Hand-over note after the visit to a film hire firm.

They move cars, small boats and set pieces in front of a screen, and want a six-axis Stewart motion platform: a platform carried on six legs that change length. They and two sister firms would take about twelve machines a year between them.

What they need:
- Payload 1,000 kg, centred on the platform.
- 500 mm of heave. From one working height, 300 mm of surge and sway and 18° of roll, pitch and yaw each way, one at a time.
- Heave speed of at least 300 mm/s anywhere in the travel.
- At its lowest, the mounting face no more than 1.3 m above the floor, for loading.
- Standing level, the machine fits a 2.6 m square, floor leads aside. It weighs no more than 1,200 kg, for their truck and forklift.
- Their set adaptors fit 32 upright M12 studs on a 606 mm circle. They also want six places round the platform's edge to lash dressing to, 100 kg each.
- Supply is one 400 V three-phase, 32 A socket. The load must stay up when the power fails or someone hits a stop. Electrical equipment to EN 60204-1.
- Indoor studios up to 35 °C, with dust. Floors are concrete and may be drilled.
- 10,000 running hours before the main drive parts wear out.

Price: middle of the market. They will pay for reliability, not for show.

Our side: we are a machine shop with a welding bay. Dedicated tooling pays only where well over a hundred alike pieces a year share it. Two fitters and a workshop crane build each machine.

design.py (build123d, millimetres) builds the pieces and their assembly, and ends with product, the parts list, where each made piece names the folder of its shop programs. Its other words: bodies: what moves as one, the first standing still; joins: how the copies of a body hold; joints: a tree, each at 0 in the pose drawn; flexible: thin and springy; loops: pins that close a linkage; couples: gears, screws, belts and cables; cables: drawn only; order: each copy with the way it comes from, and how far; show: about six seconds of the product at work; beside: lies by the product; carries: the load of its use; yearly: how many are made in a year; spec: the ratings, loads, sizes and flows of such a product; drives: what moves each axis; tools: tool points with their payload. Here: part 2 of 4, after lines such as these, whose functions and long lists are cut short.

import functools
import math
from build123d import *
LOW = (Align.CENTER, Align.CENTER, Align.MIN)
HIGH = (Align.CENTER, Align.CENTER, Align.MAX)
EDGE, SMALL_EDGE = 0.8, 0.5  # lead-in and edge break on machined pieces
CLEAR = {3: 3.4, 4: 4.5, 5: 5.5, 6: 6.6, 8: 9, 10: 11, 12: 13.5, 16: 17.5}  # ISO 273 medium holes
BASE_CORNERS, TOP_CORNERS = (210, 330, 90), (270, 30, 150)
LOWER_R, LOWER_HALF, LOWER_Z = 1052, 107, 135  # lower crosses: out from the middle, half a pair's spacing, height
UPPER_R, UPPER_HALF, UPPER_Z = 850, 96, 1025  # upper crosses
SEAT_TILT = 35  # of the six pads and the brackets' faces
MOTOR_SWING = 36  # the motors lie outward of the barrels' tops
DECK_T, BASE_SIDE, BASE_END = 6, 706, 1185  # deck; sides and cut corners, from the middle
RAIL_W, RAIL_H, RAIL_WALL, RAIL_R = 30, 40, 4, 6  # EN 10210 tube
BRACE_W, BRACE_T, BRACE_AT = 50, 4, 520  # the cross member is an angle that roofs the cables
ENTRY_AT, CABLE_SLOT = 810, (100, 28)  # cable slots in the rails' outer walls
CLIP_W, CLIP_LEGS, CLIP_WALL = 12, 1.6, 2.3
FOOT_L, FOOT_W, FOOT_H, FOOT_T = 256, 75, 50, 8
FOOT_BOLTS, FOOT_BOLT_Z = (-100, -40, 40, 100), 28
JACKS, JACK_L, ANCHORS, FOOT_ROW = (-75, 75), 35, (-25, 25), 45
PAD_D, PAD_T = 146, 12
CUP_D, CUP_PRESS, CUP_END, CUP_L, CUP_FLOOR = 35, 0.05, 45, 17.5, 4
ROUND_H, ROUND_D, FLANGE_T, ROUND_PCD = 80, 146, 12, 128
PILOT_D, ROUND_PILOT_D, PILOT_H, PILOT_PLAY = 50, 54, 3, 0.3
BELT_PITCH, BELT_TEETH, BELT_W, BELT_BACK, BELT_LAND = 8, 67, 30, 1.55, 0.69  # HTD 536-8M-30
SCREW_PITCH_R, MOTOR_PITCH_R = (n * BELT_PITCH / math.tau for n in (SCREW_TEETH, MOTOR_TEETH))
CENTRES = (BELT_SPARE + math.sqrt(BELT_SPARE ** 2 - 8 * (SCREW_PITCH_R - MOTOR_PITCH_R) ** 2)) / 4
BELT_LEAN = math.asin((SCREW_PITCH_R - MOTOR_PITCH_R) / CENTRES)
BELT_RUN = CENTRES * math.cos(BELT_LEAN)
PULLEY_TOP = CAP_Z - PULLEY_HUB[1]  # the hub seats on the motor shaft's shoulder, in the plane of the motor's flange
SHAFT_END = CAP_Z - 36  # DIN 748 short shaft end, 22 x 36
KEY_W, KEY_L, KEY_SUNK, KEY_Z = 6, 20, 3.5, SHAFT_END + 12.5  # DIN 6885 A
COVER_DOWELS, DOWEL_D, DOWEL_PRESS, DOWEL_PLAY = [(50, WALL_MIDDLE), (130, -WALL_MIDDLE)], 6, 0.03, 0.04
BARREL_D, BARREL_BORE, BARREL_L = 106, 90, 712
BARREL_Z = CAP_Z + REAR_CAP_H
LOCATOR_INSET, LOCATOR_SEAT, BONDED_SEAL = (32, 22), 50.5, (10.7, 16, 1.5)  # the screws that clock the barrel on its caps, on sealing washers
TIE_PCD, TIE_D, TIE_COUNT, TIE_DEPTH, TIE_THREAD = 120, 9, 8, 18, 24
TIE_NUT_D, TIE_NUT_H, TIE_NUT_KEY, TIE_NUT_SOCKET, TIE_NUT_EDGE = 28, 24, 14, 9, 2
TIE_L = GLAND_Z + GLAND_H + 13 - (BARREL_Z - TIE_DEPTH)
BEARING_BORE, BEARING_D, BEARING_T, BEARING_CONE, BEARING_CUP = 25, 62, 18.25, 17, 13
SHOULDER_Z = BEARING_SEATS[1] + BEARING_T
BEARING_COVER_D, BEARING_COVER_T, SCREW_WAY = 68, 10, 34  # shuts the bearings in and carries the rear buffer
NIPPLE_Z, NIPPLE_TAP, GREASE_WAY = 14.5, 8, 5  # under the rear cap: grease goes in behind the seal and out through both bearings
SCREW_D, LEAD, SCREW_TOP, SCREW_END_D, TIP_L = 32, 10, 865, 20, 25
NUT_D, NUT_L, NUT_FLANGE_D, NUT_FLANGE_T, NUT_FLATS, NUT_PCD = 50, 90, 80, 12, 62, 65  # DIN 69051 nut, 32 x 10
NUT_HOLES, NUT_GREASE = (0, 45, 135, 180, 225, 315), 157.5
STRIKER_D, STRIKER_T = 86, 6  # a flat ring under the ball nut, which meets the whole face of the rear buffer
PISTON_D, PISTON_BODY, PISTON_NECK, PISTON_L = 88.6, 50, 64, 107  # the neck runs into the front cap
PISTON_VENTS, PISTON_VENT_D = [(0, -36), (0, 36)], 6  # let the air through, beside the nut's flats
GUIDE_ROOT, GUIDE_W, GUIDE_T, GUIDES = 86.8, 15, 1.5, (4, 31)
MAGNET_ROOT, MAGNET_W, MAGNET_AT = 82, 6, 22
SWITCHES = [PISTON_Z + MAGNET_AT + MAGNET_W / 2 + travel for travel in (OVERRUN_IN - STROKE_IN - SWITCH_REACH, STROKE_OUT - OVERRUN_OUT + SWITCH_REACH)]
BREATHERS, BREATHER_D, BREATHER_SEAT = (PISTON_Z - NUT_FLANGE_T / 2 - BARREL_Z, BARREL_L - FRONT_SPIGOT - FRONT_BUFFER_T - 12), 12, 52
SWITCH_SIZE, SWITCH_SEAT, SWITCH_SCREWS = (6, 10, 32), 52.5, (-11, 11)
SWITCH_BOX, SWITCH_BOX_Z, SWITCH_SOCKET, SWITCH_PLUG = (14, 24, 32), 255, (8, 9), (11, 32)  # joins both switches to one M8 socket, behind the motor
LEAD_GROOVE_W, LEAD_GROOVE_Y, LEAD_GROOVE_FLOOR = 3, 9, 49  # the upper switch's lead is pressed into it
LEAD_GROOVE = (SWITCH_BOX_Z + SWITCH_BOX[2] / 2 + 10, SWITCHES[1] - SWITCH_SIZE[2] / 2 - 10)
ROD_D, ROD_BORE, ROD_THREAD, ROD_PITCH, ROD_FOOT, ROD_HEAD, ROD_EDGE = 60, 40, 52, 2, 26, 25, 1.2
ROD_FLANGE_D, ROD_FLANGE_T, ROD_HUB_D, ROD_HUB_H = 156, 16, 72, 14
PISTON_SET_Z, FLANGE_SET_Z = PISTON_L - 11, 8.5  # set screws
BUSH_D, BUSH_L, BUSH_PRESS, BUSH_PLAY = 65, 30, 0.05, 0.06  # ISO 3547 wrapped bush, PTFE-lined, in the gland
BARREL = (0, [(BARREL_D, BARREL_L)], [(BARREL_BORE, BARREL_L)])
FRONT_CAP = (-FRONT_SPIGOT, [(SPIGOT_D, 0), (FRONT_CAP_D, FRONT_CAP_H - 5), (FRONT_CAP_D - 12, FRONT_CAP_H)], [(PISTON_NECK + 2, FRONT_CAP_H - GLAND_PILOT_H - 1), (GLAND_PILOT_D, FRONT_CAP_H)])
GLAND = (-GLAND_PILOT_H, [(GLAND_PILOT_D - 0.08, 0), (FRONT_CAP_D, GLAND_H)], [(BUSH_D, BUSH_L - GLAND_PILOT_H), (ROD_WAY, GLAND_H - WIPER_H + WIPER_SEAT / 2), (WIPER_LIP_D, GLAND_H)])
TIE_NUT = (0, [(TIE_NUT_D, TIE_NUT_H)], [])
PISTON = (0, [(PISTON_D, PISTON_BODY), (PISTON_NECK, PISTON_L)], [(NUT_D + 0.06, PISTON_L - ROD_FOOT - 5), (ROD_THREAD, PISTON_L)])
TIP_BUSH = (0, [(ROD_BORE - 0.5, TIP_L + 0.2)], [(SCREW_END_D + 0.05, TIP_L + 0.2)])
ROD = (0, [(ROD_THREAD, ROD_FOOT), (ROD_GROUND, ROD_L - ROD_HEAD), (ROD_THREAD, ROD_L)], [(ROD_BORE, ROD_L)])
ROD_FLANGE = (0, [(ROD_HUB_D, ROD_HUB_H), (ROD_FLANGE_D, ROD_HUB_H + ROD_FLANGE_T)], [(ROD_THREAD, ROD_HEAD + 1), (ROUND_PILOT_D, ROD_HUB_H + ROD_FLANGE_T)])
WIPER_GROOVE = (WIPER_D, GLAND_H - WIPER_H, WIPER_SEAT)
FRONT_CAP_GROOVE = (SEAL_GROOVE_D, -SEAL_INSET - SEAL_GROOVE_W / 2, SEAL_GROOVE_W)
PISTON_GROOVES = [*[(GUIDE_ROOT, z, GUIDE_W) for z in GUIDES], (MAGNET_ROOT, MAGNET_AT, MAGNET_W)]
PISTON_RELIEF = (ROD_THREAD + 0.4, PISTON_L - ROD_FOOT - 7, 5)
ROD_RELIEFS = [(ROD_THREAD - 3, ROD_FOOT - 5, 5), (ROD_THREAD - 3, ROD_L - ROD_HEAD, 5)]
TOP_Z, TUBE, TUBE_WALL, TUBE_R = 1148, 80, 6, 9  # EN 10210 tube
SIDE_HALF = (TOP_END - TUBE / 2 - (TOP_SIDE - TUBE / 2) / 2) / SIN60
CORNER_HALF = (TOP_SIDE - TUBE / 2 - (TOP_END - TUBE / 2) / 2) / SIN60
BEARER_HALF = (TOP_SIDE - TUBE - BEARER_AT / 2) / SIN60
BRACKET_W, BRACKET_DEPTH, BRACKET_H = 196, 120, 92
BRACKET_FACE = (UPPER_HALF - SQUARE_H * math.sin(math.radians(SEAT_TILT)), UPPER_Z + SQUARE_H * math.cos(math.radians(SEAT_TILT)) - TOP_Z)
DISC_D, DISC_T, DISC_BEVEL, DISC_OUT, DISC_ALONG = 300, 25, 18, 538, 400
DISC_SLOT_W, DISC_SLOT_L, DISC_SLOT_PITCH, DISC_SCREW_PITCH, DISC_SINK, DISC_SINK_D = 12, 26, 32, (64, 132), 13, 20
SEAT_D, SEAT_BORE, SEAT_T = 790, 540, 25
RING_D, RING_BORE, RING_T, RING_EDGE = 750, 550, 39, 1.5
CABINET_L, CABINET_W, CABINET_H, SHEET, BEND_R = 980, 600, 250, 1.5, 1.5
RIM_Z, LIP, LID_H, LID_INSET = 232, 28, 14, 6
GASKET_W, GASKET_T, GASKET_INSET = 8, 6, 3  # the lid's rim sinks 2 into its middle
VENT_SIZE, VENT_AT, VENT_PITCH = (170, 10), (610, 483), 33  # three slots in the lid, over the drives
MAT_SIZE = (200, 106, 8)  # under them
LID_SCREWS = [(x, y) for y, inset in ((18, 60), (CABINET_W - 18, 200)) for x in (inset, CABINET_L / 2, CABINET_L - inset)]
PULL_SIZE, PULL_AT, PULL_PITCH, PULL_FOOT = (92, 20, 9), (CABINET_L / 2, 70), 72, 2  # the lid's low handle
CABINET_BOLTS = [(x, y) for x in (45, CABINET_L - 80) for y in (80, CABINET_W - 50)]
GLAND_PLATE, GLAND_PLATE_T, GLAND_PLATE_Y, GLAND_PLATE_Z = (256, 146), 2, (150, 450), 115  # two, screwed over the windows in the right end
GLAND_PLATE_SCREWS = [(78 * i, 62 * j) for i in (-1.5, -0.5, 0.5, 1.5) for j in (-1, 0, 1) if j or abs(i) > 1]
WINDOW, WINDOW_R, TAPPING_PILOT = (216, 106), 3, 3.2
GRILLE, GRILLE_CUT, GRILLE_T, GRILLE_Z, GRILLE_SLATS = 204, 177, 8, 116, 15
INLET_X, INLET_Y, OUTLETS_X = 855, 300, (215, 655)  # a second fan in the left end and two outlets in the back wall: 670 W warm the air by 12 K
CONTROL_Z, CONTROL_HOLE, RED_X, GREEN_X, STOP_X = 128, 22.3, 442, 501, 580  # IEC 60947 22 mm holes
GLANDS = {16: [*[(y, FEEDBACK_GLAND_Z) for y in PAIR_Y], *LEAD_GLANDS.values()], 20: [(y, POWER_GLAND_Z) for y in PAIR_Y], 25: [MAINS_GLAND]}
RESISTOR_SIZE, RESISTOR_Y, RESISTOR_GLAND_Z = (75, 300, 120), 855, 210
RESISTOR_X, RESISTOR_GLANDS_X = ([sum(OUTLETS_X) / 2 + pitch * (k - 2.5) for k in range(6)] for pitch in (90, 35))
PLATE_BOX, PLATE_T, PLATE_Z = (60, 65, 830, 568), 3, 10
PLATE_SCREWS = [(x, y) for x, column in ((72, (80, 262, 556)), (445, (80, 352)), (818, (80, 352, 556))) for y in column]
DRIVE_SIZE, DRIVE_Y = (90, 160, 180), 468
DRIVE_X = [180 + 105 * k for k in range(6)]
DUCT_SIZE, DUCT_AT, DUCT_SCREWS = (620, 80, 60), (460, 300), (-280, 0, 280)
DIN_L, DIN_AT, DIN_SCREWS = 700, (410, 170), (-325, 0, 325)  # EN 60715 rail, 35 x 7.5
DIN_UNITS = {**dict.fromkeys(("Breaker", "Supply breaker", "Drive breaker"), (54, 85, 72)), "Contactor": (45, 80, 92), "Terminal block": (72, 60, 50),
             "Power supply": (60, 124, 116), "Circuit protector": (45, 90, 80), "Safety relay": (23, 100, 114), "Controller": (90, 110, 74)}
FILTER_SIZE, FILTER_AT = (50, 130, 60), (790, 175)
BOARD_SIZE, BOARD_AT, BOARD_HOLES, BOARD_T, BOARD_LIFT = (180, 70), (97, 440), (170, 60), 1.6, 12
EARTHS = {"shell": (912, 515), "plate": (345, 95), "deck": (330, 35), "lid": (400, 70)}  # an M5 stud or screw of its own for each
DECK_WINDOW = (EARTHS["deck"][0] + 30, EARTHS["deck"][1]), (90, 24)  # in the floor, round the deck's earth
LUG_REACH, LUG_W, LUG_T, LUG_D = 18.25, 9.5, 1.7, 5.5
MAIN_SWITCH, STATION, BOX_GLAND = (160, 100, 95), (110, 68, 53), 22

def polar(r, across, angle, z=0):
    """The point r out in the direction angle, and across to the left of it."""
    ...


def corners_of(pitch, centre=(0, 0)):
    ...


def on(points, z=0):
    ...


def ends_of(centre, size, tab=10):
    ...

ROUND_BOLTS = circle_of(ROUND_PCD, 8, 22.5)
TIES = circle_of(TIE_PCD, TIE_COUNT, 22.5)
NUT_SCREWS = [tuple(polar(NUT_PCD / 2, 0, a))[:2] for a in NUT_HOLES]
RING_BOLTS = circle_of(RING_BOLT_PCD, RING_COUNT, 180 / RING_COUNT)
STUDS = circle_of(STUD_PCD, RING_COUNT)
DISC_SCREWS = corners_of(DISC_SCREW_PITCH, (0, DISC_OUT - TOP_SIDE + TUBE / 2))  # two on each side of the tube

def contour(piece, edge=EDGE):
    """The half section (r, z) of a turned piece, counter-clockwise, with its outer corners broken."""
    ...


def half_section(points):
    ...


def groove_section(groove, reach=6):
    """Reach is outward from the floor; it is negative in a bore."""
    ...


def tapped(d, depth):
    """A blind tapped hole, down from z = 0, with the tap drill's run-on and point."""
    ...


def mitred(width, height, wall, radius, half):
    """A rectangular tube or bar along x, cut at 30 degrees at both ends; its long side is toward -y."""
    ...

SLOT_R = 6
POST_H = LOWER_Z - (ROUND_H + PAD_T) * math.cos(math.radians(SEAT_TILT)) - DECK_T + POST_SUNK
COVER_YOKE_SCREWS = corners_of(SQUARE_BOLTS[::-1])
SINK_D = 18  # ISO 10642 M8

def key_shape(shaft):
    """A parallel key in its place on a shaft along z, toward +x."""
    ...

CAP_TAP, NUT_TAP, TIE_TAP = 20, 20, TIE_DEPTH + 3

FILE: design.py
def make_striker():
    with BuildPart() as striker:
        Cylinder(STRIKER_D / 2, STRIKER_T, align=LOW)
        Hole(SCREW_WAY / 2)
        with Locations(*on(NUT_SCREWS, STRIKER_T)):
            CounterSinkHole(CLEAR[8] / 2, SINK_D / 2, counter_sink_angle=90)
    return striker.part


def make_ball_screw():
    """Its shoulder lies on z = 0; the ball thread is drawn at its major diameter."""
    steps = [(SCREW_END_D, PULLEY_TOP), (BEARING_BORE, SHOULDER_Z), (SCREW_D, SCREW_TOP), (SCREW_END_D, SCREW_TOP + TIP_L)]
    with BuildPart() as screw:
        revolve(half_section(contour((SHAFT_END - SHOULDER_Z, [(d, z - SHOULDER_Z) for d, z in steps], []), 0.5)), Axis.Z)
        with Locations((0, 0, KEY_Z - SHOULDER_Z)):
            add(key_shape(SCREW_END_D), mode=Mode.SUBTRACT)
        with Locations(Location((0, 0, SHAFT_END - SHOULDER_Z), (180, 0, 0)), Location((0, 0, SCREW_TOP + TIP_L - SHOULDER_Z))):
            add(tapped(8, 17), mode=Mode.SUBTRACT)
    return screw.part


NUT_NIPPLE = Rot(0, 0, NUT_GREASE) * Location((NUT_FLANGE_D / 2, 0, -NUT_FLANGE_T / 2), (0, 90, 0))


def make_ball_nut():
    with BuildPart() as nut:
        Cylinder(NUT_FLANGE_D / 2, NUT_FLANGE_T, align=HIGH)
        Box(NUT_FLANGE_D, NUT_FLATS, NUT_FLANGE_T, align=HIGH, mode=Mode.INTERSECT)
        Cylinder(NUT_D / 2, NUT_L - NUT_FLANGE_T, align=LOW)
        chamfer(nut.edges().filter_by(GeomType.CIRCLE).sort_by(Axis.Z)[-1], EDGE)
        Hole(SCREW_D / 2 + 0.2)
        with Locations(*NUT_SCREWS):
            Hole(CLEAR[8] / 2)
        with Locations(NUT_NIPPLE):
            CounterBoreHole(3 / 2, 6 / 2, NIPPLE_TAP, NUT_FLANGE_D / 2)
    return nut.part


def make_piston():
    with BuildPart() as piston:
        revolve(half_section(contour(PISTON)), Axis.Z)
        for groove in PISTON_GROOVES:
            revolve(groove_section(groove), Axis.Z, mode=Mode.SUBTRACT)
        revolve(groove_section(PISTON_RELIEF, -2), Axis.Z, mode=Mode.SUBTRACT)
        with Locations(*[Location((x, y, 0), (180, 0, 0)) for x, y in NUT_SCREWS]):
            add(tapped(8, NUT_TAP), mode=Mode.SUBTRACT)
        with Locations((0, 0, PISTON_SET_Z)):
            Cylinder(6 / 2, PISTON_D, rotation=(0, 90, 0), align=LOW, mode=Mode.SUBTRACT)
        with Locations(*PISTON_VENTS):
            Hole(PISTON_VENT_D / 2)
    return piston.part


def wrapped_strip(root, outside, width):
    with BuildPart() as strip:
        Cylinder(outside / 2, width, align=LOW)
        Hole(root / 2)
        Box(outside, 2, width, align=(Align.MIN, Align.CENTER, Align.MIN), mode=Mode.SUBTRACT)
    return strip.part


def make_guide_strip():
    return wrapped_strip(GUIDE_ROOT, GUIDE_ROOT + 2 * GUIDE_T, GUIDE_W)


def make_magnet_strip():
    return wrapped_strip(MAGNET_ROOT, PISTON_D - 0.6, MAGNET_W)


def make_tip_bush():
    with BuildPart() as bush:
        revolve(half_section(contour(TIP_BUSH)), Axis.Z)
    return bush.part


def make_push_rod():
    with BuildPart() as rod:
        revolve(half_section(contour(ROD, ROD_EDGE)), Axis.Z)
        for relief in ROD_RELIEFS:
            revolve(groove_section(relief, 2), Axis.Z, mode=Mode.SUBTRACT)
    return rod.part


def make_rod_flange():
    with BuildPart() as flange:
        revolve(half_section(contour(ROD_FLANGE)), Axis.Z)
        with Locations(*ROUND_BOLTS):
            Hole(10 / 2)
        with Locations((0, 0, FLANGE_SET_Z)):  # set screw
            Cylinder(6 / 2, ROD_HUB_D / 2, rotation=(0, 90, 0), align=LOW, mode=Mode.SUBTRACT)
    return flange.part


LOCATORS = (LOCATOR_INSET[0], BARREL_L - LOCATOR_INSET[1])
LOCATOR_SPOT, BREATHER_SPOT, SWITCH_TAP = 20, 22, 4.8
SWITCH_FLATS = [*SWITCHES, SWITCH_BOX_Z]


def make_barrel():
    with BuildPart() as barrel:
        revolve(half_section(contour(BARREL)), Axis.Z)
        with Locations(*[Location((0, -side * BARREL_D / 2, z), (side * 90, 0, 0)) for z in LOCATORS for side in (-1, 1)]):
            CounterBoreHole(CLEAR[10] / 2, LOCATOR_SPOT / 2, BARREL_D / 2 - LOCATOR_SEAT, BARREL_D / 4)
        with Locations(*[(SWITCH_SEAT, 0, z - BARREL_Z) for z in SWITCH_FLATS]):  # flats for the limit switches and their box
            Box(BARREL_D, BARREL_D, SWITCH_SIZE[2] + 2, align=(Align.MIN, Align.CENTER, Align.CENTER), mode=Mode.SUBTRACT)
            with Locations(*[Location((0, 0, z), (0, 90, 0)) for z in SWITCH_SCREWS]):
                add(tapped(3, SWITCH_TAP), mode=Mode.SUBTRACT)
        with BuildSketch(Plane.YZ.offset(LEAD_GROOVE_FLOOR)):
            with Locations((LEAD_GROOVE_Y, sum(LEAD_GROOVE) / 2 - BARREL_Z)):
                SlotCenterToCenter(LEAD_GROOVE[1] - LEAD_GROOVE[0], LEAD_GROOVE_W, rotation=90)
        extrude(amount=BARREL_D / 2, mode=Mode.SUBTRACT)
        with Locations(*[Location((-BARREL_D / 2, 0, z), (0, -90, 0)) for z in BREATHERS]):
            CounterBoreHole(BREATHER_D / 2, BREATHER_SPOT / 2, BARREL_D / 2 - BREATHER_SEAT, BARREL_D / 4)
    return barrel.part


def make_breather():
    with BuildPart() as breather:
        extrude(hexagon(15), amount=5)
        Cylinder(BREATHER_D / 2, 6, align=HIGH)
        Cylinder(BREATHER_D / 2, 7, align=LOW)
        Hole(8 / 2)  # the sintered disc in it passes air
    return breather.part


def make_limit_switch():
    with BuildPart() as switch:
        Box(*SWITCH_SIZE, align=(Align.MIN, Align.CENTER, Align.CENTER))
        with Locations(*[Location((0, 0, z), (0, 90, 0)) for z in SWITCH_SCREWS]):
            Hole(CLEAR[3] / 2)
    return switch.part


def make_switch_box():
    """Its screws are sunk to the height of a switch, and its socket points to -z."""
    with BuildPart() as box:
        Box(*SWITCH_BOX, align=(Align.MIN, Align.CENTER, Align.CENTER))
        with Locations(*[Location((SWITCH_BOX[0], 0, z), (0, 90, 0)) for z in SWITCH_SCREWS]):
            CounterBoreHole(CLEAR[3] / 2, 6.5 / 2, SWITCH_BOX[0] - SWITCH_SIZE[0])
        with Locations((SWITCH_BOX[0] / 2, 0, -SWITCH_BOX[2] / 2)):
            Cylinder(SWITCH_SOCKET[0] / 2, SWITCH_SOCKET[1], align=HIGH)
    return box.part


def make_switch_plug():
    with BuildPart() as plug:
        revolve(half_section(contour((-SWITCH_PLUG[1], [(7, 8 - SWITCH_PLUG[1]), (SWITCH_PLUG[0] - 1, -9), (SWITCH_PLUG[0], 0)], []), SMALL_EDGE)), Axis.Z)
        Cylinder(SWITCH_SOCKET[0] / 2, SWITCH_SOCKET[1] - 2, align=HIGH, mode=Mode.SUBTRACT)
    return plug.part


def make_tie_rod():
    with BuildPart() as rod:
        Cylinder(TIE_D / 2, TIE_L, align=LOW)
        with Locations((0, 0, 0), (0, 0, TIE_L - TIE_THREAD)):
            Cylinder(10 / 2, TIE_THREAD, align=LOW)  # M10, rolled
    return rod.part


def make_tie_nut():
    with BuildPart() as nut:
        revolve(half_section(contour(TIE_NUT, TIE_NUT_EDGE)), Axis.Z)
        Hole(10 / 2)
        with BuildSketch(Plane.XY.offset(TIE_NUT_H)):
            RegularPolygon(TIE_NUT_KEY / 2, 6, major_radius=False)
        extrude(amount=-TIE_NUT_SOCKET, mode=Mode.SUBTRACT)
    return nut.part


def make_front_cap():
    with BuildPart() as cap:
        revolve(half_section(contour(FRONT_CAP)), Axis.Z)
        revolve(groove_section(FRONT_CAP_GROOVE), Axis.Z, mode=Mode.SUBTRACT)
        with Locations(*TIES):
            Hole(CLEAR[10] / 2)
        with Locations(Location((0, 0, -LOCATOR_INSET[1]), (90, 0, 0))):
            Hole(10 / 2)
    return cap.part


def make_rod_bush():
    with BuildPart() as bush:
        revolve(half_section(contour((0, [(BUSH_D + BUSH_PRESS, BUSH_L)], [(ROD_D + BUSH_PLAY, BUSH_L)]), SMALL_EDGE)), Axis.Z)
    return bush.part


def make_gland():
    with BuildPart() as gland:
        revolve(half_section(contour(GLAND)), Axis.Z)
        revolve(groove_section(WIPER_GROOVE, -5), Axis.Z, mode=Mode.SUBTRACT)
        with Locations(*TIES):
            Hole(CLEAR[10] / 2)
    return gland.part


# ---------------------------------------------------------------- top frame
def make_side_tube():
    return mitred(TUBE, TUBE, TUBE_WALL, TUBE_R, SIDE_HALF)


def make_corner_tube():
    return mitred(TUBE, TUBE, TUBE_WALL, TUBE_R, CORNER_HALF)


def make_ring_bearer():
    return mitred(TUBE, TUBE, TUBE_WALL, TUBE_R, BEARER_HALF)


def bracket_face(side):
    """A seat on the upper bracket; z points out of the metal."""
    return Location((side * BRACKET_FACE[0], 0, BRACKET_FACE[1]), (0, 180 - side * SEAT_TILT, 0))


BRACKET_SLOPE, BRACKET_TAP, BRACKET_RECESS = math.tan(math.radians(SEAT_TILT)), 17, 4
BRACKET_KEEL = BRACKET_FACE[0] - (BRACKET_H + BRACKET_FACE[1]) / BRACKET_SLOPE
BRACKET_EAVE = BRACKET_FACE[1] + (BRACKET_W / 2 - BRACKET_FACE[0]) * BRACKET_SLOPE
BRACKET_OUTLINE = [(-BRACKET_W / 2, 0), (-BRACKET_W / 2, BRACKET_EAVE), (-BRACKET_KEEL, -BRACKET_H), (BRACKET_KEEL, -BRACKET_H), (BRACKET_W / 2, BRACKET_EAVE), (BRACKET_W / 2, 0)]


def make_upper_bracket():
    with BuildPart() as bracket:
        extrude(half_section(BRACKET_OUTLINE), amount=BRACKET_DEPTH / 2, both=True)
        with Locations(bracket_face(-1), bracket_face(1)):
            Cylinder(PILOT_D / 2 - PILOT_H, BRACKET_RECESS, align=HIGH, mode=Mode.SUBTRACT)
            Cone(PILOT_D / 2 - PILOT_H, PILOT_D / 2, PILOT_H, align=HIGH, mode=Mode.SUBTRACT)
            with Locations(*COVER_YOKE_SCREWS):
                add(tapped(10, BRACKET_TAP), mode=Mode.SUBTRACT)
    return bracket.part


DISC_SLOTS = [(k * DISC_SLOT_PITCH, side) for k in (-1, 0, 1) for side in (-1, 1)]


def disc_outline():
    with BuildSketch() as outline:
        Circle(DISC_D / 2)
        with Locations(*[(x, side * DISC_D / 2) for x, side in DISC_SLOTS]):
            SlotOverall(2 * DISC_SLOT_L, DISC_SLOT_W, rotation=90, mode=Mode.SUBTRACT)
    return outline.sketch


def disc_body():
    """Its flat side, z = 0, lies on the tube."""
    with BuildPart() as disc:
        Cylinder(DISC_D / 2, DISC_T, align=LOW)
        chamfer(disc.edges().sort_by(Axis.Z)[-1], DISC_BEVEL)
        extrude(disc_outline(), amount=DISC_T, mode=Mode.INTERSECT)
    return disc.part


def make_upper_disc():
    with BuildPart() as disc:
        add(disc_body())
        with Locations(*on(DISC_SCREWS, DISC_T)):
            CounterBoreHole(CLEAR[12] / 2, DISC_SINK_D / 2, DISC_SINK)
    return disc.part


def make_lower_disc():
    with BuildPart() as disc:
        add(disc_body())
        with Locations(*DISC_SCREWS):
            Hole(12 / 2)
    return disc.part


def make_ring_seat():
    with BuildPart() as seat:
        Cylinder(SEAT_D / 2, SEAT_T, align=LOW)
        Hole(SEAT_BORE / 2)
        with Locations(*RING_BOLTS):
            Hole(12 / 2)
    return seat.part


def make_ring_flange():
    with BuildPart() as ring:
        Cylinder(RING_D / 2, RING_T, align=LOW)
        Hole(RING_BORE / 2)
        chamfer(ring.edges().filter_by(GeomType.CIRCLE).group_by(Axis.Z)[-1], RING_EDGE)
        with Locations(*RING_BOLTS):
            Hole(CLEAR[12] / 2)
        with Locations(*STUDS):
            Hole(12 / 2)
    return ring.part


# ---------------------------------------------------------------- standard fasteners
SOCKET_HEAD = {3: (5.5, 2.5), 4: (7, 3), 5: (8.5, 4), 6: (10, 5), 8: (13, 6), 10: (16, 8), 12: (18, 10)}  # ISO 4762: head, key
BUTTON_HEAD = {3: (5.7, 1.65, 2), 4: (7.6, 2.2, 2.5), 5: (9.5, 2.75, 3), 6: (10.5, 3.3, 4), 8: (14, 4.4, 5), 10: (17.5, 5.5, 6)}  # ISO 7380: head, height, key
HEXAGON = {4: (7, 2.8, 3.2), 5: (8, 3.5, 4.7), 6: (10, 4, 5.2), 8: (13, 5.3, 6.8), 10: (16, 6.4, 8.4), 12: (18, 7.5, 10.8), 16: (24, 10, 14.8)}  # ISO 4017 and 4032: flats, head, nut


def hexagon(flats, z=0):
    with BuildSketch(Plane.XY.offset(z)) as sketch:
        RegularPolygon(flats / 2, 6, major_radius=False)
    return sketch.sketch


def screw_body(d, length, head, key=0, sunk=0):
    """A shank down from z = 0 under a head of the given half section, with a hexagon socket."""
    tip = min(0.6, 0.15 * d)
    with BuildPart() as screw:
        revolve(half_section([(0, -length), (d / 2 - tip, -length), (d / 2, tip - length), *head, (0, head[-1][1])]), Axis.Z)
        if key:
            extrude(hexagon(key, head[-1][1]), amount=-sunk, mode=Mode.SUBTRACT)
    return screw.part


def socket_screw(d, length):
    head, key = SOCKET_HEAD[d]
    return screw_body(d, length, [(d / 2, 0), (head / 2, 0), (head / 2, 0.9 * d), (head / 2 - 0.09 * d, d)], key, 0.55 * d)


def button_screw(d, length):
    head, high, key = BUTTON_HEAD[d]
    return screw_body(d, length, [(d / 2, 0), (head / 2, 0), (head / 2, 0.15 * high), (0.42 * head, 0.55 * high), (0.3 * head, 0.87 * high), (0.22 * head, high)], key, 0.6 * high)


def countersunk_screw(d, length):
    return screw_body(d, length, [(d / 2, -0.62 * d), (1.12 * d, 0)], 0.625 * d, 0.44 * d)


def make_tapping_screw():
    with BuildPart() as screw:  # ISO 7049, 4.2 x 9.5
        revolve(half_section([(0, -9.5), (0.4, -9.5), (2.1, -6.1), (2.1, 0), (4, 0), (4, 2), (2.6, 3.5), (0, 3.5)]), Axis.Z)
        with Locations((0, 0, 3.5)):
            for turn in (0, 90):
                Box(4.4, 0.9, 2, rotation=(0, 0, turn), align=HIGH, mode=Mode.SUBTRACT)
    return screw.part


def set_screw(d, length):
    return screw_body(d, length, [(d / 2, 0)], d / 2, d / 2)


def stud(d, length):
    return screw_body(d, length, [(d / 2, -0.6), (d / 2 - 0.6, 0)])


def hexagon_block(flats, height):
    with BuildPart() as block:
        extrude(hexagon(flats), amount=height)
        revolve(half_section([(0, 0), (0.6 * flats, 0), (0.6 * flats, height - 0.07 * flats), (0.48 * flats, height), (0, height)]), Axis.Z, mode=Mode.INTERSECT)
    return block.part


def hexagon_bolt(d, length):
    with BuildPart() as bolt:
        add(hexagon_block(*HEXAGON[d][:2]))
        add(screw_body(d, length, [(d / 2, 0)]))
    return bolt.part


def hexagon_nut(d, flats=None, height=None):
    with BuildPart() as nut:
        add(hexagon_block(flats or HEXAGON[d][0], height or HEXAGON[d][2]))
        Hole(d / 2)
    return nut.part


def thin_nut(d):
    return hexagon_nut(d, height=d / 2)


def insert_nut(d):
    flats, _, height = HEXAGON[d]
    with BuildPart() as nut:
        add(hexagon_block(flats, height))
        Cylinder(0.46 * flats, height + 0.3 * d, align=LOW)  # the collar round the nylon ring
        Hole(d / 2)
    return nut.part


def flat_washer(bore, outside, thickness):
    with BuildPart() as washer:
        Cylinder(outside / 2, thickness, align=LOW)
        Hole(bore / 2)
    return washer.part


def p_clip(bundle, reach, hole=5.3):
    """Band and liner, closed: the screw is at the origin, and the bundle runs along x."""
    with BuildPart() as clip:
        with BuildSketch(Plane.YZ):
            Polygon((-6, 0), (reach, 0), (reach, CLIP_LEGS), (-6, CLIP_LEGS), align=None)
            with Locations((reach, bundle / 2 + CLIP_WALL)):
                Circle(bundle / 2 + CLIP_WALL)
                Circle(bundle / 2, mode=Mode.SUBTRACT)
        extrude(amount=CLIP_W / 2, both=True)
        Cylinder(hole / 2, 2 * CLIP_LEGS, mode=Mode.SUBTRACT)
    return clip.part


def make_flange_nut():
    with BuildPart() as nut:  # DIN 6923, M12
        add(hexagon_block(18, 12))
        revolve(half_section([(0, 0), (13, 0), (13, 1.8), (8.5, 3.6), (0, 3.6)]), Axis.Z)
        Hole(12 / 2)
    return nut.part


def make_dowel():
    with BuildPart() as pin:
        Cylinder(DOWEL_D / 2, 16, align=LOW)
        chamfer(pin.edges().filter_by(GeomType.CIRCLE), 0.5)
    return pin.part


# ---------------------------------------------------------------- cabinet
OUTER_R = SHEET + BEND_R
STANDOFF_D = {3: 4.2, 5: 7.1, 6: 8.7}
CONTROLS = (RED_X, GREEN_X, STOP_X)
GLAND_SIZES, GLAND_PLAY = {16: (19, 22, 8, 9.4), 20: (25, 27, 9, 13), 25: (30, 30, 10, 16.4)}, 0.3  # thread: flats, height, thread length, seal's bore


def channel_section(width, height, plane):
    """A U of sheet, its floor on the plane's x axis."""
    with BuildSketch(plane) as section:
        RectangleRounded(width, 2 * height, OUTER_R, align=(Align.CENTER, Align.MIN))
        with Locations((0, SHEET)):
            RectangleRounded(width - 2 * SHEET, 2 * height, BEND_R, align=(Align.CENTER, Align.MIN), mode=Mode.SUBTRACT)
        Rectangle(width, height, align=(Align.CENTER, Align.MIN), mode=Mode.INTERSECT)
    return section.sketch


CORNER_NOTCH = OUTER_R + 0.5


def tray(length, width, height):
    """A sheet tray with four flanges, open at the corners."""
    with BuildPart() as pan:
        extrude(channel_section(width, height, Plane.YZ), amount=length / 2 - CORNER_NOTCH, both=True)
        extrude(channel_section(length, height, Plane.XZ), amount=width / 2 - CORNER_NOTCH, both=True)
    return pan.part


def make_cabinet_shell():
    with BuildPart() as shell:
        with BuildSketch(Plane.YZ):
            RectangleRounded(CABINET_W, RIM_Z, OUTER_R, align=Align.MIN)
            with Locations((SHEET, SHEET)):
                RectangleRounded(CABINET_W - 2 * SHEET, RIM_Z - 2 * SHEET, BEND_R, align=Align.MIN, mode=Mode.SUBTRACT)
            with Locations((CABINET_W / 2, RIM_Z)):
                Rectangle(CABINET_W - 2 * LIP, 4 * SHEET, mode=Mode.SUBTRACT)
        extrude(amount=CABINET_L)
        with BuildSketch(Plane.XZ):
            with Locations(*[(x, CONTROL_Z) for x in CONTROLS]):
                Circle(CONTROL_HOLE / 2)
            with Locations((INLET_X, GRILLE_Z)):
                Rectangle(GRILLE_CUT, GRILLE_CUT)
        extrude(amount=-SHEET, mode=Mode.SUBTRACT)
        with BuildSketch(Plane.XZ.offset(-CABINET_W)):
            with Locations(*[(x, GRILLE_Z) for x in OUTLETS_X]):
                Rectangle(GRILLE_CUT, GRILLE_CUT)
            with Locations(*[(x, RESISTOR_GLAND_Z) for x in RESISTOR_GLANDS_X]):
                Circle((16 + GLAND_PLAY) / 2)
        extrude(amount=SHEET, mode=Mode.SUBTRACT)
        with BuildSketch():
            with Locations(DECK_WINDOW[0]):
                SlotOverall(*DECK_WINDOW[1])
        extrude(amount=SHEET, mode=Mode.SUBTRACT)
        for points, d, z in ((CABINET_BOLTS, CLEAR[6], 0), (PLATE_SCREWS, STANDOFF_D[6], 0), ([EARTHS["shell"]], 5, 0), (LID_SCREWS, STANDOFF_D[5], RIM_Z - SHEET)):
            with Locations(*on(points, z)):
                Cylinder(d / 2, SHEET, align=LOW, mode=Mode.SUBTRACT)
    return shell.part


PANEL_TAB, PANEL_RELIEF = CABINET_W - 2 * LIP - 1, (2, 5)


def inlet_cut():
    with BuildSketch() as cut:
        with Locations((INLET_Y, GRILLE_Z)):
            Rectangle(GRILLE_CUT, GRILLE_CUT)
    return cut.sketch


def window_cuts():
    with BuildSketch() as cuts:
        with Locations(*[(y, GLAND_PLATE_Z) for y in GLAND_PLATE_Y]):
            RectangleRounded(*WINDOW, WINDOW_R)
            with Locations(*GLAND_PLATE_SCREWS):
                Circle(TAPPING_PILOT / 2)
    return cuts.sketch


def end_panel(cuts):
    """It stands in the yz plane inside the shell, and its lip points to +x."""
    with BuildPart() as panel:
        with BuildSketch(Plane.YZ):
            with Locations((CABINET_W / 2, RIM_Z / 2)):
                RectangleRounded(CABINET_W - 2 * SHEET, RIM_Z - 2 * SHEET, BEND_R + 0.5)
            with Locations((CABINET_W / 2, RIM_Z)):
                Rectangle(PANEL_TAB + 2 * PANEL_RELIEF[0], 2 * PANEL_RELIEF[1], mode=Mode.SUBTRACT)
            add(cuts, mode=Mode.SUBTRACT)
        extrude(amount=SHEET)
        with BuildSketch(Plane.XZ.offset(-CABINET_W / 2)):
            with Locations((0, RIM_Z)):
                RectangleRounded(2 * LIP, 2 * LIP, OUTER_R, align=(Align.MIN, Align.MAX))
            with Locations((SHEET, RIM_Z - SHEET)):
                RectangleRounded(2 * LIP, 2 * LIP, BEND_R, align=(Align.MIN, Align.MAX), mode=Mode.SUBTRACT)
            with Locations((0, RIM_Z)):
                Rectangle(LIP, 2 * PANEL_RELIEF[1], align=(Align.MIN, Align.MAX), mode=Mode.INTERSECT)
        extrude(amount=PANEL_TAB / 2, both=True)
    return panel.part


def make_plain_end():
    return end_panel(inlet_cut())


def make_window_end():
    return end_panel(window_cuts())


def glands_on(middle, d):
    """Where the glands of one size stand on the plate whose middle is given."""
    return [(y - middle, z - GLAND_PLATE_Z) for y, z in GLANDS[d] if abs(y - middle) < WINDOW[0] / 2]


def gland_plate(middle):
    with BuildPart() as plate:
        with BuildSketch():
            RectangleRounded(*GLAND_PLATE, WINDOW_R)
        extrude(amount=GLAND_PLATE_T)
        with Locations(*GLAND_PLATE_SCREWS):
            Hole(CLEAR[4] / 2)
        for d in GLANDS:
            for point in glands_on(middle, d):
                with Locations(point):
                    Hole((d + GLAND_PLAY) / 2)
    return plate.part


def make_front_gland_plate():
    return gland_plate(GLAND_PLATE_Y[0])


def make_rear_gland_plate():
    return gland_plate(GLAND_PLATE_Y[1])


LID_SIZE = (CABINET_L - 2 * LID_INSET, CABINET_W - 2 * LID_INSET)
PULL_SCREWS = [(PULL_AT[0] + side * PULL_PITCH / 2, PULL_AT[1]) for side in (-1, 1)]
LID_HOLES, LID_PILOTS = ([(x - CABINET_L / 2, CABINET_W / 2 - y) for x, y in points] for points in (LID_SCREWS, PULL_SCREWS))
LID_VENTS = [(VENT_AT[0] - CABINET_L / 2, CABINET_W / 2 - VENT_AT[1] + k * VENT_PITCH) for k in (-1, 0, 1)]
LID_EARTH = (EARTHS["lid"][0] - CABINET_L / 2, CABINET_W / 2 - EARTHS["lid"][1])

def make_lid():
    with BuildPart() as lid:
        add(tray(*LID_SIZE, LID_H))
        with Locations(*LID_HOLES):
            Hole(CLEAR[6] / 2)
        with Locations(LID_EARTH):
            Hole(5 / 2)
        with Locations(*LID_PILOTS):
            Hole(TAPPING_PILOT / 2)
        with BuildSketch():
            with Locations(*LID_VENTS):
                SlotOverall(*VENT_SIZE)
        extrude(amount=SHEET, mode=Mode.SUBTRACT)
    return lid.part


def make_lid_pull():
    length, width, height = PULL_SIZE
    with BuildPart() as pull:
        with BuildSketch():
            SlotOverall(length, width)
        extrude(amount=PULL_FOOT)
        with BuildSketch(Plane.YZ):  # a rib with a lip for the fingertips
            Polygon((0, 0), (4, 0), (4, height), (-6, height), (-6, height - 2), (0, height - 3), align=None)
        extrude(amount=(PULL_PITCH - width) / 2, both=True)
        with Locations((-PULL_PITCH / 2, 0), (PULL_PITCH / 2, 0)):
            Hole(CLEAR[4] / 2)
    return pull.part


def make_lid_gasket():
    with BuildPart() as gasket:
        with BuildSketch():
            for inset, mode in ((GASKET_INSET, Mode.ADD), (GASKET_INSET + GASKET_W, Mode.SUBTRACT)):
                RectangleRounded(CABINET_L - 2 * inset, CABINET_W - 2 * inset, 2, mode=mode)
        extrude(amount=GASKET_T)
    return gasket.part


def make_vent_mat():
    with BuildPart() as mat:
        Box(*MAT_SIZE, align=LOW)
    return mat.part


GEAR_SCREWS = [p for x in DRIVE_X for p in ends_of((x, DRIVE_Y), DRIVE_SIZE)] + ends_of(FILTER_AT, FILTER_SIZE)
RAIL_SCREWS = [(DIN_AT[0] + x, DIN_AT[1]) for x in DIN_SCREWS]
WAY_SCREWS = [(DUCT_AT[0] + x, DUCT_AT[1]) for x in DUCT_SCREWS]
BOARD_MOUNTS = [(k * BOARD_HOLES[0] / 2, side * BOARD_HOLES[1] / 2) for k in (-1, 0, 1) for side in (-1, 1)]
on_plate = lambda x, y: (BOARD_AT[0] + y, BOARD_AT[1] - x)  # the board lies across the cabinet, its outlets toward the drives
BOARD_SCREWS = [on_plate(*p) for p in BOARD_MOUNTS]


def make_gear_plate():
    x0, y0, x1, y1 = PLATE_BOX
    with BuildPart() as plate:
        with BuildSketch():
            with Locations((x0, y0)):
                RectangleRounded(x1 - x0, y1 - y0, 5, align=Align.MIN)
        extrude(amount=PLATE_T)
        for points, d in ((PLATE_SCREWS, CLEAR[6]), (GEAR_SCREWS + RAIL_SCREWS + WAY_SCREWS + [EARTHS["plate"]], 5), (BOARD_SCREWS, STANDOFF_D[3])):
            with Locations(*points):
                Hole(d / 2)
    return plate.part


def standoff(d, length):
    with BuildPart() as post:
        Cylinder(STANDOFF_D[d] / 2, length, align=LOW)
        Hole(d / 2)
    return post.part


def make_brake_board():
    with BuildPart() as board:
        with BuildSketch():
            Rectangle(*BOARD_SIZE)
            with Locations(*BOARD_MOUNTS):
                Circle(3.2 / 2, mode=Mode.SUBTRACT)
        extrude(amount=BOARD_T)
    return board.part


FAN, FAN_T, FAN_PITCH, FAN_BORE, FAN_HUB, GRILLE_BACK = 120, 38, 105, 116, 54, 14


def make_filter_grille():
    """The wall's outer face is z = 0; four catches snap behind it."""
    field = GRILLE - 16
    with BuildPart() as grille:
        with BuildSketch():
            RectangleRounded(GRILLE, GRILLE, 4)
        extrude(amount=GRILLE_T)
        fillet(grille.faces().sort_by(Axis.Z)[-1].edges(), 2)
        Box(GRILLE_CUT - 0.4, GRILLE_CUT - 0.4, GRILLE_BACK, align=HIGH)
        with BuildSketch(Plane.YZ):  # louvres that slope down and out
            with GridLocations(field / GRILLE_SLATS, 0, GRILLE_SLATS, 1):
                Polygon((0, 2), (6, 2), (1.5, GRILLE_T), (-5.5, GRILLE_T), align=None)
        extrude(amount=field / 2, both=True, mode=Mode.SUBTRACT)
        with Locations((0, 0, -2)):
            Box(GRILLE_CUT - 6, GRILLE_CUT - 6, 8.2, mode=Mode.SUBTRACT)  # room for the mat
        Cylinder(FAN_BORE / 2, GRILLE_BACK, align=HIGH, mode=Mode.SUBTRACT)
        with Locations(*corners_of((FAN_PITCH, FAN_PITCH))):
            Cylinder(4 / 2, GRILLE_BACK, align=HIGH, mode=Mode.SUBTRACT)
        edge = GRILLE_CUT / 2
        with BuildSketch(Plane.XZ.offset(-50), Plane.XZ.offset(50)):
            for side in (-1, 1):
                Polygon(*[(side * (edge - 0.5), -SHEET - 0.05), (side * (edge - 0.5), -6), (side * (edge + 0.5), -SHEET - 0.05)][::side], align=None)
        extrude(amount=6, both=True)
    return grille.part


def make_fan_frame():
    with BuildPart() as fan:
        with BuildSketch(Plane.XY, Plane.XY.offset(FAN_T - 5)):
            RectangleRounded(FAN, FAN, 6)
        extrude(amount=5)
        Cylinder(FAN / 2 - 0.2, FAN_T, align=LOW)
        Hole(FAN_BORE / 2)
        Cylinder(FAN_HUB / 2, 4.5, align=LOW)
        for turn in (0, 90):
            Box(FAN_BORE + 1, 4.5, 4.5, rotation=(0, 0, turn), align=LOW)
        with Locations(*corners_of((FAN_PITCH, FAN_PITCH))):
            Hole(4.3 / 2)
    return fan.part


def make_fan_rotor():
    with BuildPart() as rotor:
        with Locations((0, 0, 4.5)):
            Cylinder(FAN_HUB / 2, FAN_T - 5, align=LOW)
        with Locations(*[Rot(0, 0, 72 * k) * Location((39, 0, 21), (40, 0, 0)) for k in range(5)]):
            Box(32, 32, 1.5)
    return rotor.part


def cable_gland(d):
    flats, height, thread, bore = GLAND_SIZES[d]
    with BuildPart() as gland:
        Cylinder(d / 2, thread, align=HIGH)
        extrude(hexagon(flats), amount=4.5)
        Cylinder(d / 2, height - 1, align=LOW)
        with Locations((0, 0, 7)):
            add(hexagon_block(flats, height - 7))
        Hole(bore / 2)
    return gland.part


def make_cable_gland():
    return cable_gland(16)


def make_motor_gland():
    return cable_gland(20)


def make_mains_gland():
    return cable_gland(25)


def make_gland_nut():
    return hexagon_nut(16, 22, 5)


def make_motor_gland_nut():
    return hexagon_nut(20, 26, 6)


def make_mains_gland_nut():
    return hexagon_nut(25, 32, 6)


LAMP_DEPTH, STOP_DEPTH = 42, 47


def make_signal_lamp():
    with BuildPart() as lamp:
        Cylinder(29 / 2, 12, align=LOW)
        fillet(lamp.edges().sort_by(Axis.Z)[-1], 4)
        Cylinder(22 / 2, LAMP_DEPTH, align=HIGH)
    return lamp.part


def make_panel_nut():
    with BuildPart() as nut:
        Cylinder(29 / 2, 5, align=LOW)
        Hole(22 / 2)
    return nut.part


def make_stop_button():
    with BuildPart() as button:
        Cylinder(29.5 / 2, 20, align=LOW)
        with Locations((0, 0, 20)):
            Cylinder(46 / 2, 16, align=LOW)
        fillet(button.edges().sort_by(Axis.Z)[-1], 6)
        Cylinder(22 / 2, STOP_DEPTH, align=HIGH)  # thread and two break contacts
    return button.part


def make_stop_collar():
    with BuildPart() as collar:
        with BuildSketch():
            RectangleRounded(48, 48, 6)
            Circle(CONTROL_HOLE / 2, mode=Mode.SUBTRACT)
        extrude(amount=3)
    return collar.part


def footed(size):
    """A case with a tab and a screw hole at each end."""
    with BuildPart() as case:
        Box(*size, align=LOW)
        Box(size[0] - 10, size[1] + 36, 3, align=LOW)
        with Locations(*ends_of((0, 0), size)):
            Hole(CLEAR[5] / 2)
    return case.part


DRIVE_SOCKETS = {"brake": (22, 80), "power": (-22, 97), "feedback": (22, 132), "supply": (-22, 162)}  # x and z on its front
SOCKET_OUT = 8


def make_servo_drive():
    with BuildPart() as drive:
        add(footed(DRIVE_SIZE))
        with BuildSketch(Plane.XZ.offset(DRIVE_SIZE[1] / 2)):
            with Locations(*DRIVE_SOCKETS.values()):
                RectangleRounded(22, 26, 2)
        extrude(amount=SOCKET_OUT)
        with Locations(*[(DRIVE_SIZE[0] / 2, 0, 14 + 9 * k) for k in range(7)]):  # heat sink
            Box(50, DRIVE_SIZE[1], 5, mode=Mode.SUBTRACT)
    return drive.part


def make_mains_filter():
    return footed(FILTER_SIZE)


def make_braking_resistor():
    width, length, height = RESISTOR_SIZE
    with BuildPart() as resistor:
        add(footed(RESISTOR_SIZE))
        with Locations(*[(side * width / 2, 0, height / 2) for side in (-1, 1)]):  # the guard's air slots
            with GridLocations(0, 20, 1, 11):
                Box(4, 6, height - 30, mode=Mode.SUBTRACT)
    return resistor.part


DIN_H, DIN_SHOULDER = 7.5, 0.6


def make_din_rail():
    with BuildPart() as rail:
        with BuildSketch(Plane.YZ):
            half = [(12.5, 1), (12.5, DIN_H), (17.5, DIN_H), (17.5, DIN_H - 1), (13.5, DIN_H - 1), (13.5, 0)]
            Polygon(*[(-y, z) for y, z in half[::-1]], *half, align=None)
        extrude(amount=DIN_L / 2, both=True)
        with Locations(*[(x, 0) for x in DIN_SCREWS]):
            Hole(CLEAR[5] / 2)
    return rail.part


def din_unit(name):
    """A module that snaps on the rail, whose top is z = 0; its terminals are on the two shoulders."""
    width, length, height = DIN_UNITS[name]
    half = [(17.55, 0), (17.55, -1.05), (17, -1.05), (18.5, -4), (length / 2, -4), (length / 2, DIN_SHOULDER * height), (length / 2 - 18, DIN_SHOULDER * height), (length / 2 - 18, height)]
    with BuildPart() as module:
        with BuildSketch(Plane.YZ):
            Polygon(*half, *[(-y, z) for y, z in half[::-1]], align=None)
        extrude(amount=width / 2, both=True)
    return module.part


def make_cable_duct():
    length, width, height = DUCT_SIZE
    with BuildPart() as duct:
        Box(*DUCT_SIZE, align=LOW)
        with Locations((0, 0, 2)):
            Box(length, width - 4, height, align=LOW, mode=Mode.SUBTRACT)
        with Locations((0, 0, 14)):
            with GridLocations(25, 0, int(length / 25) - 1, 1):
                Box(8, width, height, align=LOW, mode=Mode.SUBTRACT)
        with Locations(*[(x, 0) for x in DUCT_SCREWS]):
            Hole(CLEAR[5] / 2)
    return duct.part


MAINS_PLUG, LEAD_PLUG = (72, 170), (20, 55)


def make_mains_plug():
    with BuildPart() as plug:  # IEC 60309, 32 A
        revolve(half_section(contour((0, [(34, 25), (62, 105), (MAINS_PLUG[0], 125), (63, MAINS_PLUG[1])], []), 3)), Axis.Z)
        with Locations((0, 0, MAINS_PLUG[1])):
            Cylinder(28, 40, align=HIGH, mode=Mode.SUBTRACT)
            with PolarLocations(15, 5):
                Cylinder(3, 40, align=HIGH)
    return plug.part


def make_lead_plug():
    with BuildPart() as plug:
        revolve(half_section(contour((0, [(13, 12), (LEAD_PLUG[0], LEAD_PLUG[1] - 10), (12, LEAD_PLUG[1])], []))), Axis.Z)
    return plug.part


def make_slot_edging():
    length, width = CABLE_SLOT
    with BuildPart() as edging:
        with BuildSketch():
            RectangleRounded(length + 3, width + 3, SLOT_R + 1.5)
        extrude(amount=1)
        with BuildSketch():
            RectangleRounded(length, width, SLOT_R)
        extrude(amount=-RAIL_WALL - 1)
        with BuildSketch():
            RectangleRounded(length - 2, width - 2, SLOT_R - 1)
        extrude(amount=2 * RAIL_WALL, both=True, mode=Mode.SUBTRACT)
    return edging.part


def make_earth_lug():
    with BuildPart() as lug:
        with BuildSketch():
            Circle(LUG_W / 2)
            Rectangle(LUG_REACH - 6, LUG_D - 1, align=(Align.MIN, Align.CENTER))
            Circle(5.3 / 2, mode=Mode.SUBTRACT)
        extrude(amount=LUG_T)
        with Locations((LUG_REACH, 0, LUG_D / 2)):
            Cylinder(LUG_D / 2, 10, rotation=(0, 90, 0), align=HIGH)
    return lug.part


def clinch_stud(d, length):
    """Its flush head lies on z = 0."""
    with BuildPart() as pin:
        Cylinder(d / 2, length, align=LOW)
        chamfer(pin.edges().sort_by(Axis.Z)[-1], 0.6)
    return pin.part


def lead_box(size, glands):
    """A closed box that lies on z = 0, with a gland in one end or both."""
    with BuildPart() as box:
        with BuildSketch():
            RectangleRounded(*size[:2], 5)
        extrude(amount=size[2])
        fillet(box.faces().sort_by(Axis.Z)[-1].edges(), 2)
        with Locations(*[Location((side * size[0] / 2, 0, BOX_GLAND), (0, side * 90, 0)) for side in glands]):
            add(hexagon_block(25, BOX_GLAND))
    return box.part


def make_main_switch():
    with BuildPart() as switch:
        add(lead_box(MAIN_SWITCH, (-1, 1)))
        with Locations((0, 0, MAIN_SWITCH[2])):
            Cylinder(64 / 2, 10, align=LOW)
            Box(12, 60, 32, align=LOW)
            with Locations(Location((0, 20, 21), (0, 90, 0))):
                Hole(8 / 2)  # for a padlock
    return switch.part


def make_stop_station():
    with BuildPart() as station:
        add(lead_box(STATION, (-1,)))
        with Locations((-STATION[0] / 4, 0, STATION[2])):
            Cylinder(29 / 2, 11, align=LOW)  # the reset button
    return station.part


def make_station_button():
    with BuildPart() as button:
        Cylinder(29.5 / 2, 20, align=LOW)
        with Locations((0, 0, 20)):
            Cylinder(40 / 2, 19, align=LOW)
        fillet(button.edges().sort_by(Axis.Z)[-1], 9)
    return button.part


# ---------------------------------------------------------------- where everything stands
UP, FLIP = Vector(0, 0, 1), Rot(180, 0, 0)


def frame(origin, x, z):
    return Plane(origin, x_dir=x, z_dir=z).location


def at(place, x=0, y=0, z=0):
    return (place * Pos(x, y, z)).position


def way(place, x=0, y=0, z=0):
    return at(place, x, y, z) - place.position


def facing(angle, r, z):
    """For a piece along x whose -y side looks outward in the direction angle."""
    return Location(polar(r, 0, angle, z), (0, 0, angle + 90))


class Leg:
    """The frames of one leg, from its pad to its bracket."""

    def __init__(self, number, corner, side):
        self.number, self.corner, self.side = number, corner, side
        top_corner, tilt, swing = corner + 60 * side, math.radians(SEAT_TILT), math.radians(MOTOR_SWING)
        self.foot = polar(LOWER_R, side * LOWER_HALF, corner, LOWER_Z)
        self.head = polar(UPPER_R, -side * UPPER_HALF, top_corner, UPPER_Z)
        self.axis = axis = (self.head - self.foot).normalized()
        level, over = Vector(axis.X, axis.Y).normalized(), (UP - axis * axis.Z).normalized()
        self.cylinder = frame(self.foot, over * math.cos(swing) + axis.cross(over) * side * math.sin(swing), axis)
        pad, pin = UP * math.cos(tilt) + level * math.sin(tilt), way(self.cylinder, y=1)
        fixed = pin.cross(pad).normalized()
        self.base_yoke, self.lower_cross, self.leg_yoke = frame(self.foot, fixed, pad), frame(self.foot, fixed, fixed.cross(pin)), frame(self.foot, pin, -axis)
        self.post = frame(at(self.base_yoke, z=-ROUND_H - PAD_T) - UP * POST_H, level, UP)
        outward, face = polar(1, 0, top_corner), polar(0, -side * math.sin(tilt), top_corner, -math.cos(tilt))
        pin = outward.cross(axis).normalized()
        self.rod = frame(self.foot, pin, axis)
        self.rod_yoke, self.upper_cross, self.top_yoke = frame(self.head, pin, axis), frame(self.head, pin, pin.cross(outward)), frame(self.head, outward, face)
        self.screw = self.cylinder * Rot(0, 0, math.degrees(math.pi / 2 - BELT_LEAN + BELT_PITCH / 2 / SCREW_PITCH_R))
        self.motor = self.cylinder * Pos(CENTRES, 0, 0)
        self.rotor = self.motor * Rot(0, 0, math.degrees(math.pi / 2 - BELT_LEAN + (BELT_RUN - BELT_PITCH / 2) / MOTOR_PITCH_R))


LEGS = [Leg(k + 1, corner, side) for k, (corner, side) in enumerate((c, s) for c in BASE_CORNERS for s in (-1, 1))]
POST_HOLES = [tuple(leg.post.position)[:2] for leg in LEGS]
PLACES, BODIES = {}, {"base": []}


def put(piece, body, *places):
    """Notes copies of a piece on a body, and gives their names."""
    known = PLACES.setdefault(piece, [])
    names = [f"{piece}-{len(known) + k + 1}" for k in range(len(places))]
    known += places
    BODIES.setdefault(body, []).extend(names)
    return names


def step(names, direction=None, travel=None, **more):
    return {"put": names, **({"from": direction, "travel": travel} if direction else {}), **more}


def group(name, steps):
    return {"group": name, "steps": steps}


def joined(names, others, how):
    return [[a, b, how] for a in names for b in others]


def spots(place, points, z, turn=Rot()):
    return [place * Pos(x, y, z) * turn for x, y in points]


JOINS, JOINTS, LOOPS, COUPLES, DRIVES, ORDER = [], [], [], [], [], []

# ---- Base weldment (MAG fillet welds), with its feet. The deck lies on the floor, shimmed solid under the posts and rails, and the feet are anchored:
# the legs' thrust goes straight down through the posts, and the rails only tie the corners together.
RAIL_Z = DECK_T + RAIL_H / 2
FRONT_RAIL, RIGHT_RAIL, LEFT_RAIL = (facing(a, BASE_SIDE - RAIL_W / 2, RAIL_Z) for a in TOP_CORNERS)
BRACE = facing(BASE_CORNERS[1] + 180, -BRACE_AT, RAIL_Z)
deck = put("Deck", "base", Pos())
rails = put("Front rail", "base", FRONT_RAIL) + put("Right rail", "base", RIGHT_RAIL) + put("Left rail", "base", LEFT_RAIL)
brace = put("Cross member", "base", BRACE * Pos(0, BRACE_W / 2, RAIL_H / 2) * FLIP)
end_bars = put("End bar", "base", *[facing(a, BASE_END - RAIL_W / 2, RAIL_Z) for a in BASE_CORNERS])
posts = put("Post", "base", *[leg.post for leg in LEGS])
pads = put("Pad", "base", *[leg.base_yoke * Pos(0, 0, -ROUND_H) for leg in LEGS])
blocks = put("Corner block", "base", *[facing(a, BASE_END - RAIL_W, DECK_T) for a in BASE_CORNERS])
JOINS += [[blocks[k], other, "weld"] for k in range(3) for other in (end_bars[k], *posts[2 * k:2 * k + 2])]
JOINS += joined(rails + brace + end_bars + posts + blocks, deck, "weld") + joined(brace, rails[:2], "weld") + [[a, b, "weld"] for a, b in zip(pads, posts)]
JOINS += [[end_bars[k], rails[(k + j) % 3], "weld"] for k in range(3) for j in (-1, 0)]
# Each pad is welded to its post on the bench, in a jig that centres it by its bore; its bolt circle is drilled when the base is welded.
ORDER += [group(f"seat {leg.number}", [step([pad]), step([post], -way(leg.base_yoke, z=1), 20)]) for leg, pad, post in zip(LEGS, pads, posts)]
ORDER += [step(deck), *[step([name], UP, 60) for name in rails + brace], step(end_bars, UP, 60), step(blocks, UP, 60), *[step([f"@seat {leg.number}"], UP, 120) for leg in LEGS]]
for angle in BASE_CORNERS:
    place, outward = Location(polar(BASE_END, 0, angle), (0, 0, angle - 90)), polar(1, 0, angle)
    ORDER += [step(put("Foot", "base", place), outward, 80),
              step(put("Foot bolt", "base", *spots(place, [(x, FOOT_T) for x in FOOT_BOLTS], FOOT_BOLT_Z, Rot(-90, 0, 0))), outward, 30),
              step(put("Levelling nut", "base", *spots(place, [(x, FOOT_ROW) for x in JACKS], FOOT_T)), UP, 15),
              step(put("Levelling screw", "base", *spots(place, [(x, FOOT_ROW) for x in JACKS], JACK_L)), UP, 45)]


def cardan(name, round_yoke, cross, square_yoke, bodies, side):
    """One cardan joint as a group: the cross is hooked into one eye, tipped into the other, and held by four cups and circlips."""
    def hooked(names, yoke):
        return step(names, turn={"at": at(yoke, 28, 0, -41), "axis": way(yoke, y=1), "angle": 24}, path=[way(yoke, x, 0, z) for x, z in ((-9, 4.3), (-12, 8.7), (-6, 3.2), (-8, 10), (0, 70))])

    def cupped(yoke, names, body):
        steps = []
        for turn in (90, -90):
            seat = yoke * Rot(0, turn, 0) * Pos(0, 0, CUP_END)
            cup = put("Needle cup", body, seat)
            JOINS.extend(joined(cup, names, "press"))
            steps += [step(cup, way(seat, z=1), 30), step(put("Circlip", body, seat), way(seat, z=1), 12)]
        return steps
    first, spider, second = put("Round yoke", bodies[0], round_yoke), put("Cross", bodies[1], cross), put("Square yoke", bodies[2], square_yoke)
    return [group(f"{name} half", [step(first), hooked(spider, round_yoke * Rot(0, 0, 90 - 90 * side)), *cupped(round_yoke, first, bodies[0])]),
            group(name, [step(second), hooked([f"@{name} half"], square_yoke), *cupped(square_yoke, second, bodies[2])])]


def yoke_bolts(piece, body, yoke, points, height, length, rise=0):
    """The bolts of a yoke's flange come in from the two sides, under the other yoke."""
    return [step(put(piece, body, *spots(yoke, [p for p in points if p[1] * side > 0], FLANGE_T - height)), path=[way(yoke, z=length + 1), way(yoke, y=side * 70, z=rise)]) for side in (-1, 1)]
